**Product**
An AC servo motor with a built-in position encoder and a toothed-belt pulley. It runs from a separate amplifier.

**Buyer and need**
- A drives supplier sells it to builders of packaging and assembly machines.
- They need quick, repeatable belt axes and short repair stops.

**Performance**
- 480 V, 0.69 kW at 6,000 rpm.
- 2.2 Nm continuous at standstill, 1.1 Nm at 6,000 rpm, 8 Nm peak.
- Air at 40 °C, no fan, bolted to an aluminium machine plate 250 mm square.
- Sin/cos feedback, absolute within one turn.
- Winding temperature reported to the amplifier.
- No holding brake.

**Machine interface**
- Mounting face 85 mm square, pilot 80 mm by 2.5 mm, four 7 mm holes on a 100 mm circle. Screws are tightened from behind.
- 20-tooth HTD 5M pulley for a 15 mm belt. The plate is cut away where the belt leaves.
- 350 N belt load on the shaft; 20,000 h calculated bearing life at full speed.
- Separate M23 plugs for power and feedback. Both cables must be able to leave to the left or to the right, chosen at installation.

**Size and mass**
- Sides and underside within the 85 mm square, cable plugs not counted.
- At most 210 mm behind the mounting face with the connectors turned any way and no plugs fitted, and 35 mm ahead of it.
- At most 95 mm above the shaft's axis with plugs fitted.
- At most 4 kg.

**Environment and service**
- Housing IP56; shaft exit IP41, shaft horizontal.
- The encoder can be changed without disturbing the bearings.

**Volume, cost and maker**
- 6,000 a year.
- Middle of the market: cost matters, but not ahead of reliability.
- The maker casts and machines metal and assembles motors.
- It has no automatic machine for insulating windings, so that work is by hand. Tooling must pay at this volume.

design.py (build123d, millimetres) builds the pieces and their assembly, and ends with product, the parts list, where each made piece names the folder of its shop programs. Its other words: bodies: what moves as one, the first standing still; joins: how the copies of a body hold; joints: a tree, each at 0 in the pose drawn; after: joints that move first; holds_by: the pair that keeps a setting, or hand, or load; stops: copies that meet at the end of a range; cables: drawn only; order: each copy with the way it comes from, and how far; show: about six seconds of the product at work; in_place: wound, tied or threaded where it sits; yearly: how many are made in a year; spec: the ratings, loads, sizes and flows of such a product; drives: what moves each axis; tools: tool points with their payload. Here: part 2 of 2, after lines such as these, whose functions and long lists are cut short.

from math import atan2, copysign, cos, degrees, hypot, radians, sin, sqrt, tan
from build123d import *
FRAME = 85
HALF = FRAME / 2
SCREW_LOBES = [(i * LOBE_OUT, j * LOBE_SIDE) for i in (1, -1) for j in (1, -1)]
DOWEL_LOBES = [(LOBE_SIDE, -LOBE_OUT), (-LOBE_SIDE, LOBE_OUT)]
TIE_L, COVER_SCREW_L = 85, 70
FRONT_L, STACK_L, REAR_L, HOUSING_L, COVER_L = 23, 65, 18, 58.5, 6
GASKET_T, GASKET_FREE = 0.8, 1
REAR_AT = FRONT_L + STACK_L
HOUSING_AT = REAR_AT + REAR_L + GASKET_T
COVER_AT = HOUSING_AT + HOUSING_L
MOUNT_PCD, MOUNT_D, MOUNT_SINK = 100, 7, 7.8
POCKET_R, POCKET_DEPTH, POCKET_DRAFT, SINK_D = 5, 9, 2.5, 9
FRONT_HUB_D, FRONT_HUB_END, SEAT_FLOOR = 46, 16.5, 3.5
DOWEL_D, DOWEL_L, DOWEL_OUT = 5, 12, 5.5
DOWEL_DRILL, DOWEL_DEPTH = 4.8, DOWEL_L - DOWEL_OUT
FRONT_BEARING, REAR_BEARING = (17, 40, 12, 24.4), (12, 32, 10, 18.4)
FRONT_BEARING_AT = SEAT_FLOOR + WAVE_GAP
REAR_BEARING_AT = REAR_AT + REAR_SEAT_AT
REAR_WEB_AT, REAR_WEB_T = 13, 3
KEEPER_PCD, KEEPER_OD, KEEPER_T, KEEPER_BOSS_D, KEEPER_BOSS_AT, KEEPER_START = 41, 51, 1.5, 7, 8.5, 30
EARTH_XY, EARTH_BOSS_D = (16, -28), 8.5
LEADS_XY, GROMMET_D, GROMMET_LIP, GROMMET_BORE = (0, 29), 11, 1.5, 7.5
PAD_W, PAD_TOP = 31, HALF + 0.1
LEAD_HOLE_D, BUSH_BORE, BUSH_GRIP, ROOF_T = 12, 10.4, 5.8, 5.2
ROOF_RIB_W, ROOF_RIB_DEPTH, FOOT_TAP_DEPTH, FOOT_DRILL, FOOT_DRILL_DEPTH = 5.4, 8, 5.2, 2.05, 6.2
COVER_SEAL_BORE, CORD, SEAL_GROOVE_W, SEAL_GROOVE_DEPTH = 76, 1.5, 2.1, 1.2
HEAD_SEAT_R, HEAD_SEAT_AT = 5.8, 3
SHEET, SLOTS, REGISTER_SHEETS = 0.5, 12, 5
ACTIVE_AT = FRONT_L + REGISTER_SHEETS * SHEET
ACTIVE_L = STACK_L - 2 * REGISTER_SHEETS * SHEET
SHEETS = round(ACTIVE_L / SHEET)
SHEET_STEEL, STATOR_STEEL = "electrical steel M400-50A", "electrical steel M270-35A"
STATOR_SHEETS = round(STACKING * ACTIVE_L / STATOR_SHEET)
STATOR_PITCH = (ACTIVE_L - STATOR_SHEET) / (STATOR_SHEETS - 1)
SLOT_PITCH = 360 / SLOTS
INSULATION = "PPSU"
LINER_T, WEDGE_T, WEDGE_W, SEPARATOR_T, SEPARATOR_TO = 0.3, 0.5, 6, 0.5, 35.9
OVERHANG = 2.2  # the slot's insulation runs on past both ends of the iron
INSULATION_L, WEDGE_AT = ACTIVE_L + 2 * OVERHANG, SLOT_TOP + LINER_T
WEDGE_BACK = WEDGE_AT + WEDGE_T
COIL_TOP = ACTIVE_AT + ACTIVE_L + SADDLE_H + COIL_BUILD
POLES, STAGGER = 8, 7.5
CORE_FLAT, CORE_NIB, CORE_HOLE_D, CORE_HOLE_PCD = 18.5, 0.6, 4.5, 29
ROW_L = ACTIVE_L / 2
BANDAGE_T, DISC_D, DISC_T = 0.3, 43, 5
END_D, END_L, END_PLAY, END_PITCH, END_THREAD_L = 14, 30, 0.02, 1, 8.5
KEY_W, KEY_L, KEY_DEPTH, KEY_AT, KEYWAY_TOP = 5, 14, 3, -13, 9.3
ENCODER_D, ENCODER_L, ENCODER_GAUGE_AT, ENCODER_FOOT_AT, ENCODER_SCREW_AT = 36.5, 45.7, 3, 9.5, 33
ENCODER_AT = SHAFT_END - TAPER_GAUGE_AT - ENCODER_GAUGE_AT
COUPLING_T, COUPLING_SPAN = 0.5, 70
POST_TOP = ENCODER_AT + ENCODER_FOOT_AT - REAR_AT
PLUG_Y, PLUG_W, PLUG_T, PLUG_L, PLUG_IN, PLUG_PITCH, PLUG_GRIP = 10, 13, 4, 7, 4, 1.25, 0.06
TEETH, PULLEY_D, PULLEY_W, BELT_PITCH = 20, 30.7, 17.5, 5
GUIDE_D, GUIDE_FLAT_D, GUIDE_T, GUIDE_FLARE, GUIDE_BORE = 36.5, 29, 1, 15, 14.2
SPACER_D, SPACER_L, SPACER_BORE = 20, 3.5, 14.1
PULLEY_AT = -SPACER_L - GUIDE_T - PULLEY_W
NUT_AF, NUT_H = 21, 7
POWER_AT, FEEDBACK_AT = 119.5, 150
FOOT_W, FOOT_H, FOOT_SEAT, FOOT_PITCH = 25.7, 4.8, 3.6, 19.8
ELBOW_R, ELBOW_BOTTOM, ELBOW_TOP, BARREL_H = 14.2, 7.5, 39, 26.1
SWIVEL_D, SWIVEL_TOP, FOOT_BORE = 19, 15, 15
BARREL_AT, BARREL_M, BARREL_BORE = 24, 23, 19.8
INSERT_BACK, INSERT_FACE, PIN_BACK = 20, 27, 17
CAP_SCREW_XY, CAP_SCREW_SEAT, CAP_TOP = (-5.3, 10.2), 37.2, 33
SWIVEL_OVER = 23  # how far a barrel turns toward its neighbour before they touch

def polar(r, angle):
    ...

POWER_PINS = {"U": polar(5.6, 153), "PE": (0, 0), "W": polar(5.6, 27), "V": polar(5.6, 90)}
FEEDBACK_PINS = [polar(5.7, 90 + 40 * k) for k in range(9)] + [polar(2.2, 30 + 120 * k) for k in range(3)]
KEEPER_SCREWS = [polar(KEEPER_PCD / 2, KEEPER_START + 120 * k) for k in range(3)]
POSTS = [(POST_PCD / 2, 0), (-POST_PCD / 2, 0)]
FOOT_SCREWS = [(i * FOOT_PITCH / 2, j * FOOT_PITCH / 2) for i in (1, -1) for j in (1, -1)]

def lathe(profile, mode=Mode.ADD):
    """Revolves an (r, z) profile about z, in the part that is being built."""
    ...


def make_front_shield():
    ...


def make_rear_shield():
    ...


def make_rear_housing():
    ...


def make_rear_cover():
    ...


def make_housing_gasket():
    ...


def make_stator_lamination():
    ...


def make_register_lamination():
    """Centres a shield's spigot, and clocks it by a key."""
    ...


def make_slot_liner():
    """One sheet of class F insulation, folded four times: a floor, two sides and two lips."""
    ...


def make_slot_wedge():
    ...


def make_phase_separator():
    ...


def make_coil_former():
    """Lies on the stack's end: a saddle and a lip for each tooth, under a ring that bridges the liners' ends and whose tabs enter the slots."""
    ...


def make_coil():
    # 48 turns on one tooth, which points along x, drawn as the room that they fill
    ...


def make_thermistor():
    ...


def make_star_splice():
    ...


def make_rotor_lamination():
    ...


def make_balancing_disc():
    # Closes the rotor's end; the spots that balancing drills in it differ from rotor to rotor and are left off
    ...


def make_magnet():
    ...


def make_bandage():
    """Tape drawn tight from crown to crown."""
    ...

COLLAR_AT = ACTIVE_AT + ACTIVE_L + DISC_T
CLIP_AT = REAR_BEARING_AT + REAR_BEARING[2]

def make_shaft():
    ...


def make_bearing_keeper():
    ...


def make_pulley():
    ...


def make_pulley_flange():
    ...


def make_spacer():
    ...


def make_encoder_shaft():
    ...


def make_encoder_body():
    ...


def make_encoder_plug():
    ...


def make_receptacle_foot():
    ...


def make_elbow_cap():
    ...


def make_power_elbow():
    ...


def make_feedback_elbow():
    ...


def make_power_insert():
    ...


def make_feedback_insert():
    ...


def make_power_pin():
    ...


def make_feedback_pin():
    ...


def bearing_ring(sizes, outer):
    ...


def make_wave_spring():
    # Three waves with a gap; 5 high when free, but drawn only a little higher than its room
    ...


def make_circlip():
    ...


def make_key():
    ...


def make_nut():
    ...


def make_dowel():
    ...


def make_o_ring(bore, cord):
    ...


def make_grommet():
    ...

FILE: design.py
def make_lead_bush():
    r, bore, lip = LEAD_HOLE_D / 2, BUSH_BORE / 2, FOOT_BORE / 2 - 0.2
    with BuildPart() as bush:
        lathe([(bore, 0.8, 0.6), (lip, 0.8), (lip, 0), (r, 0), (r, -BUSH_GRIP), (r + 0.4, -BUSH_GRIP), (r - 0.2, -BUSH_GRIP - 1.8), (bore, -BUSH_GRIP - 1.8, 0.4)])
    return bush.part


LUG_T, LUG_L, LOCK_WASHER_T = 0.8, 12, 0.5


def make_lock_washer():
    # Twelve twisted teeth outside, drawn as pressed flat
    with BuildPart() as washer:
        with BuildSketch():
            Circle(4)
            Circle(2.15, mode=Mode.SUBTRACT)
            with PolarLocations(4, 12):
                Rectangle(1.8, 0.4, mode=Mode.SUBTRACT)
        extrude(amount=LOCK_WASHER_T)
    return washer.part


def make_earth_lug():
    with BuildPart() as lug:
        with BuildSketch():
            Circle(4)
            Rectangle(LUG_L, 3.2, align=(Align.MIN, Align.CENTER))
            Circle(2.15, mode=Mode.SUBTRACT)
        extrude(amount=LUG_T)
        with Locations((LUG_L - 2.5, 0, 1.7)):
            Cylinder(1.5, 5, rotation=(0, 90, 0))
    return lug.part


def screw(d, length, head, socket_af, socket_depth):
    """A screw from its head's profile, with a hexagon socket or, without one, a cross recess."""
    top = head[-1][1]
    with BuildPart() as part:
        lathe([(0, -length), (0.39 * d, -length), (d / 2, 0.11 * d - length), *head, (0, top)])
        with BuildSketch(Plane.XY.offset(top)):
            if socket_af:
                RegularPolygon(socket_af / 2, 6, major_radius=False)
            else:
                Rectangle(d, d / 4)
                Rectangle(d / 4, d)
        extrude(amount=-socket_depth, mode=Mode.SUBTRACT)
    return part.part


def pan_screw(d, length):
    across, high = {2: (4, 1.6), 2.5: (5, 2.1), 3: (5.6, 2.4), 4: (8, 3.1)}[d]
    return screw(d, length, [(d / 2, 0), (across / 2, 0), (across / 2, high, 0.55 * high), (d / 2, high)], 0, high / 2)


def cap_screw(d, length):
    across, key = {3: (5.5, 2.5), 4: (7, 3)}[d]
    return screw(d, length, [(d / 2, 0), (across / 2, 0), (across / 2, 0.9 * d), (across / 2 - 0.1 * d, d)], key, 0.55 * d)


def countersunk_screw(length):
    return screw(4, length, [(2, -2.48), (4.48, 0)], 2.5, 1.8)


# ---------------------------------------------------------------- places

MOTOR = Plane((0, 0, HALF), x_dir=(-1, 0, 0), z_dir=(0, 1, 0)).location
FLIP = Rot(0, 180, 0)
POWER, FEEDBACK = Pos(0, POWER_AT, HALF + PAD_TOP), Pos(0, FEEDBACK_AT, HALF + PAD_TOP)
BARREL = Plane.YZ.location * Pos(0, BARREL_H)
TEETH_AT = [SLOT_PITCH * k for k in range(SLOTS)]
SLOTS_AT = [angle + SLOT_PITCH / 2 for angle in TEETH_AT]
ROWS = [(ACTIVE_AT + ROW_L, STAGGER), (ACTIVE_AT, 0)]
LINK_R, SPLICE_COIL, THERMISTOR_COIL, LUG_WAY = 32.8, 9, 5, 35


def at(station, angle=0, xy=(0, 0)):
    return MOTOR * Rot(0, 0, angle) * Pos(*xy, station)


if __name__ == "__main__":
    stator_sheet, register_sheet, rotor_sheet = make_stator_lamination(), make_register_lamination(), make_rotor_lamination()
    liner, wedge, separator, former, coil = make_slot_liner(), make_slot_wedge(), make_phase_separator(), make_coil_former(), make_coil()
    magnet, bandage, disc, pulley_flange = make_magnet(), make_bandage(), make_balancing_disc(), make_pulley_flange()
    foot, cap, power_pin, feedback_pin = make_receptacle_foot(), make_elbow_cap(), make_power_pin(), make_feedback_pin()
    foot_seal, barrel_seal, bush, dowel = make_o_ring(18, CORD), make_o_ring(21, CORD), make_lead_bush(), make_dowel()
    tie_screw, cover_screw, foot_screw, cap_fixing = countersunk_screw(TIE_L), pan_screw(4, COVER_SCREW_L), pan_screw(2.5, 8), pan_screw(2, 8)
    short_screw = cap_screw(3, 6)
    squeeze = (GASKET_FREE - GASKET_T) / 2
    assembly = Compound(children=[
        at(0) * make_front_shield(),  # Front shield-1
        at(REAR_AT) * make_rear_shield(),  # Rear shield-1
        at(HOUSING_AT) * make_rear_housing(),  # Rear housing-1
        at(COVER_AT) * make_rear_cover(),  # Rear cover-1
        at(HOUSING_AT - GASKET_T - squeeze) * make_housing_gasket(),  # Housing gasket-1
        at(COVER_AT + SEAL_GROOVE_DEPTH / 2) * make_o_ring(COVER_SEAL_BORE, CORD),  # Cover seal-1
        *[at(z + k * SHEET) * register_sheet for z in (FRONT_L, ACTIVE_AT + ACTIVE_L) for k in range(REGISTER_SHEETS)],  # Register lamination
        *[at(ACTIVE_AT + k * STATOR_PITCH) * stator_sheet for k in range(STATOR_SHEETS)],  # Stator lamination
        *[at(ACTIVE_AT - OVERHANG, angle) * liner for angle in SLOTS_AT],  # Slot liner
        *[at(ACTIVE_AT + ACTIVE_L / 2, angle) * Plane.YZ.offset(WEDGE_AT).location * wedge for angle in SLOTS_AT],  # Slot wedge
        *[at(ACTIVE_AT + ACTIVE_L / 2, angle, ((WEDGE_BACK + SEPARATOR_TO) / 2, SEPARATOR_T / 2)) * Rot(90, 0, 0) * separator
          for angle in SLOTS_AT],  # Phase separator
        at(ACTIVE_AT) * FLIP * former,  # Coil former-1
        at(ACTIVE_AT + ACTIVE_L) * former,  # Coil former-2
        *[at(ACTIVE_AT + ACTIVE_L / 2, angle) * coil for angle in TEETH_AT],  # Coil
        at(COIL_TOP, TEETH_AT[THERMISTOR_COIL], (LINK_R, 0)) * make_thermistor(),  # Thermistor-1
        at(COIL_TOP, TEETH_AT[SPLICE_COIL], (LINK_R, 0)) * make_star_splice(),  # Star splice-1
        at(0) * make_shaft(),  # Shaft-1
        *[at(z + ROW_L - (k + 1) * SHEET, turn) * rotor_sheet for z, turn in ROWS for k in range(SHEETS // 2)],  # Rotor lamination
        *[at(z, turn + 360 / POLES * k, (CORE_FLAT, 0)) * magnet for z, turn in ROWS for k in range(POLES)],  # Magnet
        *[at(z, turn) * bandage for z, turn in ROWS],  # Bandage
        *[at(z) * disc for z in (COLLAR_AT - DISC_T, ACTIVE_AT - DISC_T)],  # Balancing disc
        at(FRONT_BEARING_AT) * bearing_ring(FRONT_BEARING, False),  # Front bearing inner ring-1
        at(FRONT_BEARING_AT) * bearing_ring(FRONT_BEARING, True),  # Front bearing outer ring-1
        at(REAR_BEARING_AT) * bearing_ring(REAR_BEARING, False),  # Rear bearing inner ring-1
        at(REAR_BEARING_AT) * bearing_ring(REAR_BEARING, True),  # Rear bearing outer ring-1
        at(SEAT_FLOOR) * make_wave_spring(),  # Wave spring-1
        at(CLIP_AT) * make_circlip(),  # Circlip-1
        at(CLIP_AT) * make_bearing_keeper(),  # Bearing keeper-1
        *[at(CLIP_AT + KEEPER_T, xy=xy) * short_screw for xy in KEEPER_SCREWS],  # Keeper screw
        *[at(REAR_AT + REAR_L - DOWEL_DEPTH, xy=xy) * dowel for xy in DOWEL_LOBES],  # Dowel
        *[at(POCKET_DEPTH + 0.02, xy=xy) * FLIP * tie_screw for xy in SCREW_LOBES],  # Tie screw
        *[at(COVER_AT + HEAD_SEAT_AT, xy=xy) * cover_screw for xy in SCREW_LOBES],  # Cover screw
        at(REAR_AT + REAR_WEB_AT, xy=LEADS_XY) * make_grommet(),  # Grommet-1
        at(REAR_AT + POST_TOP, xy=EARTH_XY) * Rot(0, 0, LUG_WAY) * make_earth_lug(),  # Earth lug-1
        at(REAR_AT + POST_TOP + LUG_T, xy=EARTH_XY) * make_lock_washer(),  # Lock washer-1
        at(REAR_AT + POST_TOP + LUG_T + LOCK_WASHER_T, xy=EARTH_XY) * pan_screw(4, 8),  # Earth screw-1
        at(ENCODER_AT) * make_encoder_body(),  # Encoder body-1
        at(ENCODER_AT) * make_encoder_shaft(),  # Encoder shaft-1
        at(ENCODER_AT + ENCODER_SCREW_AT) * cap_screw(4, 40),  # Encoder screw-1
        *[at(REAR_AT + POST_TOP + COUPLING_T, xy=xy) * short_screw for xy in POSTS],  # Coupling screw
        at(ENCODER_AT + ENCODER_L - PLUG_IN, xy=(0, PLUG_Y)) * make_encoder_plug(),  # Encoder plug-1
        *[place * bush for place in (POWER, FEEDBACK)],  # Lead bush
        POWER * foot,  # Power foot-1
        FEEDBACK * foot,  # Feedback foot-1
        *[place * Pos(0, 0, 0.6) * foot_seal for place in (POWER, FEEDBACK)],  # Foot seal
        *[place * Pos(x, y, FOOT_SEAT) * foot_screw for place in (POWER, FEEDBACK) for x, y in FOOT_SCREWS],  # Foot screw
        POWER * make_power_elbow(),  # Power elbow-1
        FEEDBACK * make_feedback_elbow(),  # Feedback elbow-1
        POWER * cap,  # Power cap-1
        FEEDBACK * cap,  # Feedback cap-1
        *[place * Pos(CAP_SCREW_XY[0], side * CAP_SCREW_XY[1], CAP_SCREW_SEAT) * cap_fixing
          for place in (POWER, FEEDBACK) for side in (1, -1)],  # Cap screw
        *[place * BARREL * Pos(0, 0, BARREL_AT + 0.9) * barrel_seal for place in (POWER, FEEDBACK)],  # Barrel seal
        POWER * BARREL * make_power_insert(),  # Power insert-1
        FEEDBACK * BARREL * make_feedback_insert(),  # Feedback insert-1
        *[POWER * BARREL * Pos(*xy) * power_pin for xy in POWER_PINS.values()],  # Power pin
        *[FEEDBACK * BARREL * Pos(*xy) * feedback_pin for xy in FEEDBACK_PINS],  # Feedback pin
        at(-SPACER_L) * make_spacer(),  # Spacer-1
        at(-SPACER_L - GUIDE_T) * pulley_flange,  # Pulley flange-1
        at(PULLEY_AT) * FLIP * pulley_flange,  # Pulley flange-2
        at(KEY_AT) * Plane((0, END_D / 2 - KEY_DEPTH, 0), x_dir=(0, 0, 1), z_dir=(0, 1, 0)).location * make_key(),  # Key-1
        at(PULLEY_AT) * make_pulley(),  # Pulley-1
        at(PULLEY_AT - GUIDE_T) * FLIP * make_nut(),  # Pulley nut-1
    ])


# ---------------------------------------------------------------- wiring

def on_motor(xy, station, way):
    """A point of a lead and its direction, from the motor's coordinates."""
    return ["frame", [-xy[0], station, HALF + xy[1]], [-way[0], way[2], way[1]]]


def on_circle(r, angle, station, way=1, rise=0.0):
    return on_motor(polar(r, angle), station, (*polar(way, angle + 90), rise))


def round_the_coils(r, start, end, station):
    """A link that rises from one coil's end turn, follows the circle and comes down on another's."""
    way, ramp = (1 if end > start else -1), 20
    steps = max(round((abs(end - start) - 2 * ramp) / 25), 1)
    run = [start + way * ramp + (end - start - 2 * way * ramp) * k / steps for k in range(steps + 1)]
    return [on_circle(r, start, COIL_TOP + 0.3, way, 0.35), *[on_circle(r, a, station, way) for a in run], on_circle(r, end, COIL_TOP + 0.3, way, -0.35)]


def into_elbow(body, station, pin):
    """Up through the foot and round the elbow's corner to the back of a contact."""
    pad, (side, high) = HALF + PAD_TOP, pin
    x, y = -0.5 * high, station + 0.75 * side
    return [["frame", [x, y, pad - ROOF_RIB_DEPTH], [0, 0, 1]], [body, [x, y, pad + SWIVEL_TOP - 2], [0, 0, 1]],
            [body, [SWIVEL_D / 2, station + side, pad + BARREL_H + high], [1, 0, 0]],
            [body, [PIN_BACK, station + side, pad + BARREL_H + high], [1, 0, 0]]]


def through_grommet(dx, dy):
    xy = (LEADS_XY[0] + dx, LEADS_XY[1] + dy)
    return [on_motor(xy, REAR_AT + REAR_WEB_AT - 0.5, (0, 0, 1)), on_motor(xy, REAR_AT + REAR_WEB_AT + REAR_WEB_T + GROMMET_LIP, (0, 0, 1))]


def lead(d, colour, *through):
    return {"d": d, "finish": f"{colour} plastic", "through": [point for part in through for point in part]}


def cables():
    out, level, pad = [], COIL_TOP + 1.6, PAD_TOP
    # Phase: its first coil, the circle of its links, its place in the grommet and its colour
    phases = {"U": (2, 26.8, (2, -0.5), "black"), "V": (3, 28.6, (0, -1.2), "brown"), "W": (4, 30.4, (-2, -0.5), "grey")}
    for k, (name, (first, r, hole, colour)) in enumerate(phases.items()):
        start = TEETH_AT[first]
        if hole[0]:
            toward = 1 if start < 90 else -1
            leave = [on_circle(28.5, start + 8 * toward, COIL_TOP + 0.5, toward, 0.1)]
        else:
            leave = [on_motor((0, LEADS_XY[1] + hole[1]), COIL_TOP, (0, 0, 1))]
        out.append(lead(1.4, colour, leave, through_grommet(*hole), into_elbow("power elbow", POWER_AT, POWER_PINS[name])))
        for coil in range(3):
            a = start + 90 * coil
            out.append(lead(1, "#b87333", round_the_coils(r, a + 2, a + 88, level)))
        # The last coil's tail runs back to the star point
        last, splice = start + 270, TEETH_AT[SPLICE_COIL] + degrees(3.5 / LINK_R)
        tail = round_the_coils(LINK_R, last - 2, splice, COIL_TOP + 1.1 + 1.1 * k)
        out.append(lead(1, "#b87333", tail[:-1], [on_circle(LINK_R, splice, COIL_TOP + 1.1 + 1.1 * k, -1)]))
    # Earth: from the lug, round behind the coupling's arm, to the middle pin
    lug = (EARTH_XY[0] + polar(LUG_L, LUG_WAY)[0], EARTH_XY[1] + polar(LUG_L, LUG_WAY)[1])
    post = REAR_AT + POST_TOP
    out.append(lead(1.4, "#7fae2e", [on_motor(lug, post + LUG_T + 0.9, (*polar(1, LUG_WAY), 0)), on_circle(33.5, -15, post + 5, 1, 0.3),
                                     on_circle(31, 15, post + 7), on_circle(27, 50, post + 5, 1, -0.2),
                                     on_motor((7, 26.5), POWER_AT, (-1, 0.25, 0))], into_elbow("power elbow", POWER_AT, POWER_PINS["PE"])))
    # Thermistor: through the grommet and along the housing's roof, clear of the phase leads
    bead = TEETH_AT[THERMISTOR_COIL] - degrees(3 / LINK_R)
    for k, side in enumerate((-0.5, 0.5)):
        out.append(lead(0.8, "white", [on_circle(LINK_R + side, bead, COIL_TOP + 0.8, -1), on_circle(LINK_R + side, 112, level + 0.6, -1, 0.1)],
                        through_grommet(side, 2), [on_motor((-9 + side, 30), POWER_AT, (0, 0, 1)), on_motor((-3 + side, 27), FEEDBACK_AT - 13, (0, 0, 1))],
                        into_elbow("feedback elbow", FEEDBACK_AT, FEEDBACK_PINS[k])))
    # Encoder: REFSIN, REFCOS, data +, data -, SIN, COS, supply and ground on pins 4 to 11, with a loop of slack
    plug = ENCODER_AT + ENCODER_L - PLUG_IN + PLUG_L
    colours = ("brown", "black", "grey", "purple", "white", "pink", "red", "blue")
    for k, (colour, pin) in enumerate(zip(colours, FEEDBACK_PINS[3:11])):
        x = PLUG_PITCH * (k - 3.5)
        out.append(lead(0.8, colour, [on_motor((x, PLUG_Y), plug, (0, 0, 1)), on_motor((x, PLUG_Y + 7), plug + 7, (0, 1, 0)),
                                      on_motor((x, PLUG_Y + 14), plug + 1, (0, 0.3, -1))], into_elbow("feedback elbow", FEEDBACK_AT, pin)))
    return out


# ---------------------------------------------------------------- product

def copies(name, count, first=1):
    return [f"{name}-{k}" for k in range(first, first + count)]


def one_by_one(names, way, travel):
    return [{"put": [name], "from": way, "travel": travel} for name in names]


def outward(angle):
    x, z = polar(1, angle)
    return [-x, 0, z]


def thread(d, pitch, start, end, male=False):
    return {"male": male, "d": d, "pitch": pitch, "from": list(start), "to": list(end)}


def made(folder, material, finish, threads=()):
    return {"folder": folder, "material": material, "finish": finish, **({"threads": list(threads)} if threads else {})}


def bought(name, material, finish, grams=None, **more):
    return {"bought": name, "material": material, "finish": finish, **({"grams": grams} if grams else {}), **more}


FRONT, REAR, TOP, SIDE = [0, -1, 0], [0, 1, 0], [0, 0, 1], [1, 0, 0]
BLACK, CHROMATE = "#151515 paint", "#858566 metal"
ENCODER = "sin/cos encoder, single-turn absolute, 1024 periods, 7-12 V 130 mA, taper shaft"
POWER_SOCKET = "M23 angled power receptacle, rotatable 310 deg, 8-way, 630 V 28 A"
FEEDBACK_SOCKET = "M23 angled signal receptacle, rotatable 310 deg, 12-way, 160 V 7 A"
STACK = copies("Register lamination", REGISTER_SHEETS) + copies("Stator lamination", STATOR_SHEETS) + copies("Register lamination", REGISTER_SHEETS, REGISTER_SHEETS + 1)
CORE = ["Balancing disc-1", *copies("Rotor lamination", SHEETS), "Balancing disc-2"]
MAGNETS, COILS = copies("Magnet", 2 * POLES), copies("Coil", SLOTS)
LINERS, WEDGES, SEPARATORS = copies("Slot liner", SLOTS), copies("Slot wedge", SLOTS), copies("Phase separator", SLOTS)
POWER_HEAD = ["Power elbow-1", "Power cap-1", "Power insert-1", *copies("Power pin", len(POWER_PINS))]
FEEDBACK_HEAD = ["Feedback elbow-1", "Feedback cap-1", "Feedback insert-1", *copies("Feedback pin", len(FEEDBACK_PINS))]
FRONT_RINGS = ["Front bearing inner ring-1", "Front bearing outer ring-1"]
REAR_RINGS = ["Rear bearing inner ring-1", "Rear bearing outer ring-1"]
CAP_THREADS = [thread(2, 0.4, (CAP_SCREW_XY[0], side * CAP_SCREW_XY[1], CAP_TOP), (CAP_SCREW_XY[0], side * CAP_SCREW_XY[1], CAP_SCREW_SEAT - 9))
               for side in (1, -1)]
PITCH_R = TEETH * BELT_PITCH / radians(360)

product = {
    "name": "AC servo motor, 85 mm flange, 0.69 kW, with sin/cos encoder and belt pulley",
    "yearly": 6000,
    "pieces": {
        # The flange face, the connector pad, joint faces, seal seats, screw seats and the earth boss are masked and stay bare
        "Front shield": made("front_shield", "aluminium A380", BLACK),
        "Rear shield": made("rear_shield", "aluminium A380", BLACK),
        "Rear housing": {**made("rear_housing", "aluminium A380", BLACK), "inside": "aluminium"},
        "Rear cover": made("rear_cover", "aluminium A380", BLACK),
        "Housing gasket": made("housing_gasket", "rubber NBR", "light grey rubber"),
        # Only the outside of the welded stack is painted, not each sheet
        "Stator lamination": made("stator_lamination", STATOR_STEEL, BLACK),
        "Register lamination": made("register_lamination", SHEET_STEEL, BLACK),
        "Rotor lamination": made("rotor_lamination", SHEET_STEEL, "steel"),
        "Balancing disc": made("balancing_disc", "aluminium 6061-T6", "aluminium"),
        "Slot liner": made("slot_liner", INSULATION, "#e9e2c8 plastic"),
        "Slot wedge": made("slot_wedge", INSULATION, "#e9e2c8 plastic"),
        "Phase separator": made("phase_separator", INSULATION, "#e9e2c8 plastic"),
        # The formers insulate the end turns from the iron, so they are class F too
        "Coil former": made("coil_former", "PPS-GF40", "#eee8d5 plastic"),
        "Shaft": made("shaft", "steel C45", "steel", [thread(END_D, END_PITCH, (0, 0, -END_L), (0, 0, END_THREAD_L - END_L), True)]),
        "Bearing keeper": made("bearing_keeper", "stainless spring steel 301", "steel"),
        "Pulley": made("pulley", "sintered steel", "#7b5443 metal"),
        "Pulley flange": made("pulley_flange", "steel DC01", "#8f8f7e metal"),
        "Spacer": made("spacer", "free-cutting steel 11SMnPb30", "blackened steel"),
        "Coil": bought("enamelled copper winding wire 0.71, class F, 48 turns", "copper", "copper", 27),
        "Magnet": bought("NdFeB N38SH crowned magnet 14 x 3.5 x 30", "steel", "nickel", 8.8),
        "Bandage": bought("glass-fibre epoxy banding tape 0.3", "fabric", "#d8cf9f plastic", 2.3),
        "Thermistor": bought("NTC thermistor for windings, 100 kOhm, 200 C", "PA6", "#3060a0 plastic", 0.2),
        "Star splice": bought("magnet-wire crimp splice 1.5 mm2 in a class F sleeve, 600 V", "copper", "#c03020 plastic", 0.5),
        # Both bearings are shielded, with C3 play and high-temperature grease
        "Front bearing inner ring": {"bought": "BEARING 6203", "grams": 20},
        "Front bearing outer ring": {"bought": "BEARING 6203", "grams": 45},
        "Rear bearing inner ring": {"bought": "BEARING 6201", "grams": 11},
        "Rear bearing outer ring": {"bought": "BEARING 6201", "grams": 26},
        "Wave spring": bought("bearing preload wave spring for a 40 bore, 0.46 thick, free height 5, 70 N at 2", "spring steel", "blackened steel", flexible=True),
        "Circlip": bought("circlip DIN 471 12 x 1", "spring steel", "blackened steel", flexible=True),
        "Key": bought("parallel key DIN 6885 A 5 x 5 x 14", "steel C45", "steel"),
        "Pulley nut": bought("self-locking thin nut M14 x 1 with friction ring, 21 across flats", "steel", "#96947f metal",
                             threads=[thread(END_D, END_PITCH, (0, 0, 0), (0, 0, NUT_H))]),
        # Every screw has a locking patch on its thread, which is neither drawn nor listed as a join
        # Torques in Nm: tie 2.2, cover and earth 1.2, encoder 1, keeper and coupling 0.7, foot 0.5, pulley nut 15
        "Tie screw": bought("countersunk socket screw M4 x 85, 10.9, head to ISO 10642", "steel", "zinc steel", threads=[thread(4, 0.7, (0, 0, 20 - TIE_L), (0, 0, -TIE_L), True)]),
        "Cover screw": bought("pan head screw DIN 7985 M4 x 70, 8.8", "steel", "zinc steel", threads=[thread(4, 0.7, (0, 0, 20 - COVER_SCREW_L), (0, 0, -COVER_SCREW_L), True)]),
        "Keeper screw": {"bought": "ISO4762 M3x6"},
        "Coupling screw": {"bought": "ISO4762 M3x6"},
        "Encoder screw": {"bought": "ISO4762 M4x40"},
        "Earth screw": {"bought": "ISO7045 M4x8", "finish": "zinc steel"},
        "Lock washer": bought("serrated lock washer DIN 6798 A 4.3, captive on its screw", "spring steel", "zinc steel"),
        "Foot screw": {"bought": "ISO7045 M2.5x8", "finish": "zinc steel"},
        "Cap screw": {"bought": "ISO7045 M2x8", "finish": "zinc steel"},
        "Dowel": {"bought": f"ISO2338 {DOWEL_D}x{DOWEL_L}"},
        "Cover seal": {"bought": f"ORING {COVER_SEAL_BORE}x{CORD}"},
        "Foot seal": {"bought": "ORING 18x1.5"},
        "Barrel seal": {"bought": "ORING 21x1.5"},
        "Grommet": bought("silicone grommet 11 x 7.5 for a 3 mm wall", "silicone", "black rubber"),
        "Lead bush": bought("insulating snap bush for a 12 mm hole in a wall to 6 mm", "PA6", "black plastic"),
        "Earth lug": bought("ring terminal M4, 0.5-1 mm2", "copper", "tin"),
        "Encoder body": bought(ENCODER, "aluminium 6061-T6", "aluminium", 83),
        "Encoder shaft": bought(ENCODER, "stainless steel 304", "steel", 13),
        "Encoder plug": bought("keyed wire-to-board plug, 9-way, 1.25 pitch", "PA6", "white plastic"),
        "Power foot": bought(POWER_SOCKET, "zinc", "#8f948f metal", 16),
        "Power elbow": bought(POWER_SOCKET, "zinc", CHROMATE, 40),
        "Power cap": bought(POWER_SOCKET, "zinc", CHROMATE, 14, threads=CAP_THREADS),
        "Power insert": bought(POWER_SOCKET, "PA6", "white plastic"),
        "Power pin": bought(POWER_SOCKET, "brass C360", "gold"),
        "Feedback foot": bought(FEEDBACK_SOCKET, "zinc", "#8f948f metal", 16),
        "Feedback elbow": bought(FEEDBACK_SOCKET, "zinc", CHROMATE, 40),
        "Feedback cap": bought(FEEDBACK_SOCKET, "zinc", CHROMATE, 14, threads=CAP_THREADS),
        "Feedback insert": bought(FEEDBACK_SOCKET, "PA6", "#4a4a48 plastic"),
        "Feedback pin": bought(FEEDBACK_SOCKET, "brass C360", "gold"),
    },
    "bodies": {
        "frame": ["Front shield-1"],
        "rotor": ["Shaft-1", *CORE, *MAGNETS, *copies("Bandage", 2), FRONT_RINGS[0], REAR_RINGS[0], "Circlip-1", "Encoder shaft-1", "Encoder screw-1",
                  "Spacer-1", *copies("Pulley flange", 2), "Key-1", "Pulley-1", "Pulley nut-1"],
        "power elbow": [*POWER_HEAD, *copies("Cap screw", 2), "Barrel seal-1"],
        "feedback elbow": [*FEEDBACK_HEAD, *copies("Cap screw", 2, 3), "Barrel seal-2"],
    },

    "joins": [
        # Laser seams run along the stack's outside; resin seals it, and a film of sealant its joints with the shields, neither drawn
        *[[a, b, "weld"] for a, b in zip(STACK, STACK[1:])],
        # The impregnating resin bonds winding, insulation and iron wherever they touch; only some of these pairs are listed
        ["Coil former-1", "Stator lamination-1", "glue"], ["Coil former-2", f"Stator lamination-{STATOR_SHEETS}", "glue"],
        *[[coil, former, "glue"] for coil in COILS for former in copies("Coil former", 2)],
        *[[piece, coil, "glue"] for pieces in (LINERS, SEPARATORS) for piece, coil in zip(pieces, COILS)],
        *[[wedge, separator, "glue"] for wedge, separator in zip(WEDGES, SEPARATORS)],
        ["Thermistor-1", COILS[THERMISTOR_COIL], "glue"], ["Star splice-1", COILS[SPLICE_COIL], "glue"],
        *[[sheet, "Shaft-1", "press"] for sheet in CORE],
        # Each magnet is bonded along the 60 sheets of its flat; only its bonds to the disc and the bandage are listed
        *[[magnet, f"{piece}-{k // POLES + 1}", "glue"] for k, magnet in enumerate(MAGNETS) for piece in ("Balancing disc", "Bandage")],
        [FRONT_RINGS[0], "Shaft-1", "press"], [REAR_RINGS[0], "Shaft-1", "press"], ["Circlip-1", "Shaft-1", "snap"],
        *[[dowel, "Rear shield-1", "press"] for dowel in copies("Dowel", 2)],
        ["Grommet-1", "Rear shield-1", "snap"], *[[bush, "Rear housing-1", "snap"] for bush in copies("Lead bush", 2)],
        ["Encoder shaft-1", "Shaft-1", "press"], ["Encoder plug-1", "Encoder body-1", "press"],
    ],
    "joints": [
        {"name": "shaft", "type": "hinge", "on": "frame", "moves": "rotor", "at": [0, 0, HALF], "axis": REAR},
        # Either receptacle turns 310 degrees on its own; side by side, each barrel meets the other's elbow after 226
        # Elbow and cap clamp round a collar and a seal on the foot's neck, which keep them on and hold the setting; a plain neck is drawn
        {"name": "power swivel", "type": "hinge", "on": "frame", "moves": "power elbow", "at": [0, POWER_AT, HALF + PAD_TOP], "axis": TOP,
         "range": [-180 - SWIVEL_OVER, SWIVEL_OVER], "after": {"feedback swivel": 90}, "holds_by": ["Power foot-1", "Power elbow-1"]},
        {"name": "feedback swivel", "type": "hinge", "on": "frame", "moves": "feedback elbow", "at": [0, FEEDBACK_AT, HALF + PAD_TOP], "axis": TOP,
         "range": [-SWIVEL_OVER, 180 + SWIVEL_OVER], "after": {"power swivel": -90}, "holds_by": ["Feedback foot-1", "Feedback elbow-1"]},
    ],
    "stops": [{"joint": joint, "at": way * angle, "between": ["Power elbow-1", "Feedback elbow-1"]}
              for joint, way in (("power swivel", 1), ("feedback swivel", -1)) for angle in (SWIVEL_OVER, -180 - SWIVEL_OVER)],
    # Direct drive, hot: 48 V per 1000 rpm, 2.2 Nm at 2.8 A, 8.1 Nm at 11 A, which takes 360 V at 6000 rpm
    "drives": [{"joint": "shaft", "by": ["Coil-1", "Magnet-1"], "rated": 2.2, "peak": 8, "speed": 36000, "brake": False}],
    # A motor has no payload: this is the belt pull that its rated torque holds at the pitch line
    "tools": [{"on": "Pulley-1", "at": [PITCH_R, PULLEY_AT + PULLEY_W / 2, HALF], "payload_kg": 14}],
    # Rails, both from the separate amplifier, which also holds the overcurrent trip and the emergency stop:
    #   3 x 480 V, 2.8 A, 11 A peak: power pins 1, 4, 3 -> leads U, V, W (0.5 mm2) -> four coils in series each -> star splice
    #   earth: power pin 2 -> green lead -> lug on the rear shield
    #   8 V, 130 mA: feedback pins 10, 11 -> encoder plug; sin, cos, their references and RS-485 come back on pins 4 to 9
    #   thermistor: feedback pins 1, 2 -> two white leads. There is no brake and no fan; the belt's guard belongs to the machine.
    # Leads are ETFE, links are sleeved winding wire; the lacing that ties them to the end turns is left off
    "cables": cables(),
    "order": [
        {"group": "stator", "steps": [
            *one_by_one(STACK, REAR, 5),
            *one_by_one(LINERS, REAR, STACK_L + OVERHANG),
            {"put": ["Coil former-1"], "from": FRONT, "travel": 10},
            {"put": ["Coil former-2"], "from": REAR, "travel": 10},
            {"put": COILS, "in_place": "wound"},
            {"put": SEPARATORS, "from": REAR, "travel": 80},
            {"put": WEDGES, "from": REAR, "travel": 75},
            {"put": ["Thermistor-1", "Star splice-1"], "from": REAR, "travel": 10}]},
        {"group": "rotor", "steps": [
            {"put": ["Shaft-1"]},
            *one_by_one(CORE, FRONT, COLLAR_AT + END_L + 2),
            *[{"put": [magnet], "from": outward(ROWS[k // POLES][1] + 360 / POLES * k), "travel": 10} for k, magnet in enumerate(MAGNETS)],
            *[{"put": [bandage], "in_place": "wound"} for bandage in copies("Bandage", 2)],
            {"put": FRONT_RINGS, "from": FRONT, "travel": 50}]},
        {"group": "rear end", "steps": [
            {"put": ["Rear shield-1"]},
            {"put": [*copies("Dowel", 2), "Grommet-1"], "from": REAR, "travel": 30},
            {"put": REAR_RINGS, "from": REAR, "travel": 25},
            {"put": ["Bearing keeper-1"], "from": REAR, "travel": 15},
            {"put": copies("Keeper screw", 3), "from": REAR, "travel": 20},
            {"put": ["@rotor"], "from": FRONT, "travel": 30},
            {"put": ["Circlip-1"], "from": REAR, "travel": 15}]},
        {"group": "front end", "steps": [
            {"put": ["Front shield-1"]},
            {"put": ["Wave spring-1"], "from": REAR, "travel": 25}]},
        {"group": "earth screw", "steps": [
            {"put": ["Earth screw-1"]},
            {"put": ["Lock washer-1"], "from": FRONT, "travel": 10}]},
        {"group": "cover", "steps": [
            {"put": ["Rear cover-1"]},
            {"put": ["Cover seal-1"], "from": FRONT, "travel": 10}]},
        {"put": ["@stator"]},
        {"put": ["@rear end"], "from": REAR, "travel": 125},
        {"put": ["@front end"], "from": FRONT, "travel": 60},
        {"put": copies("Tie screw", 4), "from": FRONT, "travel": 100},
        {"put": ["Earth lug-1"], "from": REAR, "travel": 10},
        {"put": ["@earth screw"], "from": REAR, "travel": 12},
        {"put": ["Encoder body-1", "Encoder shaft-1"], "from": REAR, "travel": 20},
        {"put": ["Encoder screw-1"], "from": REAR, "travel": 55},
        {"put": copies("Coupling screw", 2), "from": REAR, "travel": 40},
        {"put": ["Housing gasket-1"], "from": REAR, "travel": 55},
        {"put": ["Rear housing-1"], "from": REAR, "travel": 55},
        {"put": [*copies("Lead bush", 2), *copies("Foot seal", 2)], "from": TOP, "travel": 10},
        {"put": ["Power foot-1", "Feedback foot-1"], "from": TOP, "travel": 10},
        {"put": copies("Foot screw", 8), "from": TOP, "travel": 20},
        {"put": POWER_HEAD, "from": TOP, "travel": 15},
        {"put": FEEDBACK_HEAD, "from": TOP, "travel": 15},
        {"put": copies("Cap screw", 4), "from": TOP, "travel": 12},
        {"put": copies("Barrel seal", 2), "from": SIDE, "travel": 20},
        {"put": ["Encoder plug-1"], "from": REAR, "travel": 20},
        {"put": ["@cover"], "from": REAR, "travel": 10},
        {"put": copies("Cover screw", 4), "from": REAR, "travel": 75},
        *one_by_one(["Spacer-1", "Pulley flange-1"], FRONT, END_L + 2),
        {"put": ["Key-1"], "from": TOP, "travel": 40},
        *one_by_one(["Pulley-1", "Pulley flange-2", "Pulley nut-1"], FRONT, END_L),
    ],
    "show": [
        {"move": {"power swivel": -90, "feedback swivel": 90}, "seconds": 1},
        {"move": {"power swivel": -180, "feedback swivel": 180}, "seconds": 1},
        {"move": {"power swivel": 0, "feedback swivel": 0}, "seconds": 1.2},
        {"move": {"shaft": 720}, "seconds": 2},
        {"move": {"shaft": 540}, "seconds": 0.6},
        {"move": {"shaft": 1080}, "seconds": 1.2},
    ],
    "spec": {
        "grams": 3300 + 110,  # the motor, and an estimate for the pulley with its flanges and nut
        "size": [FRAME, END_L + COVER_AT + COVER_L, HALF + PAD_TOP + ELBOW_TOP],
        "volts": 480, "watts": 690,  # at the shaft
        "ip": 41,  # at the shaft exit; the housing is sealed for IP56
        "mates": [["Front shield-1", f"PCD {MOUNT_PCD}"]],
        "loads": [{"joint": "shaft", "newton_metres": 8}, {"on": "Pulley-1", "newtons": 350, "way": [0, 0, -1]}],
    },
}
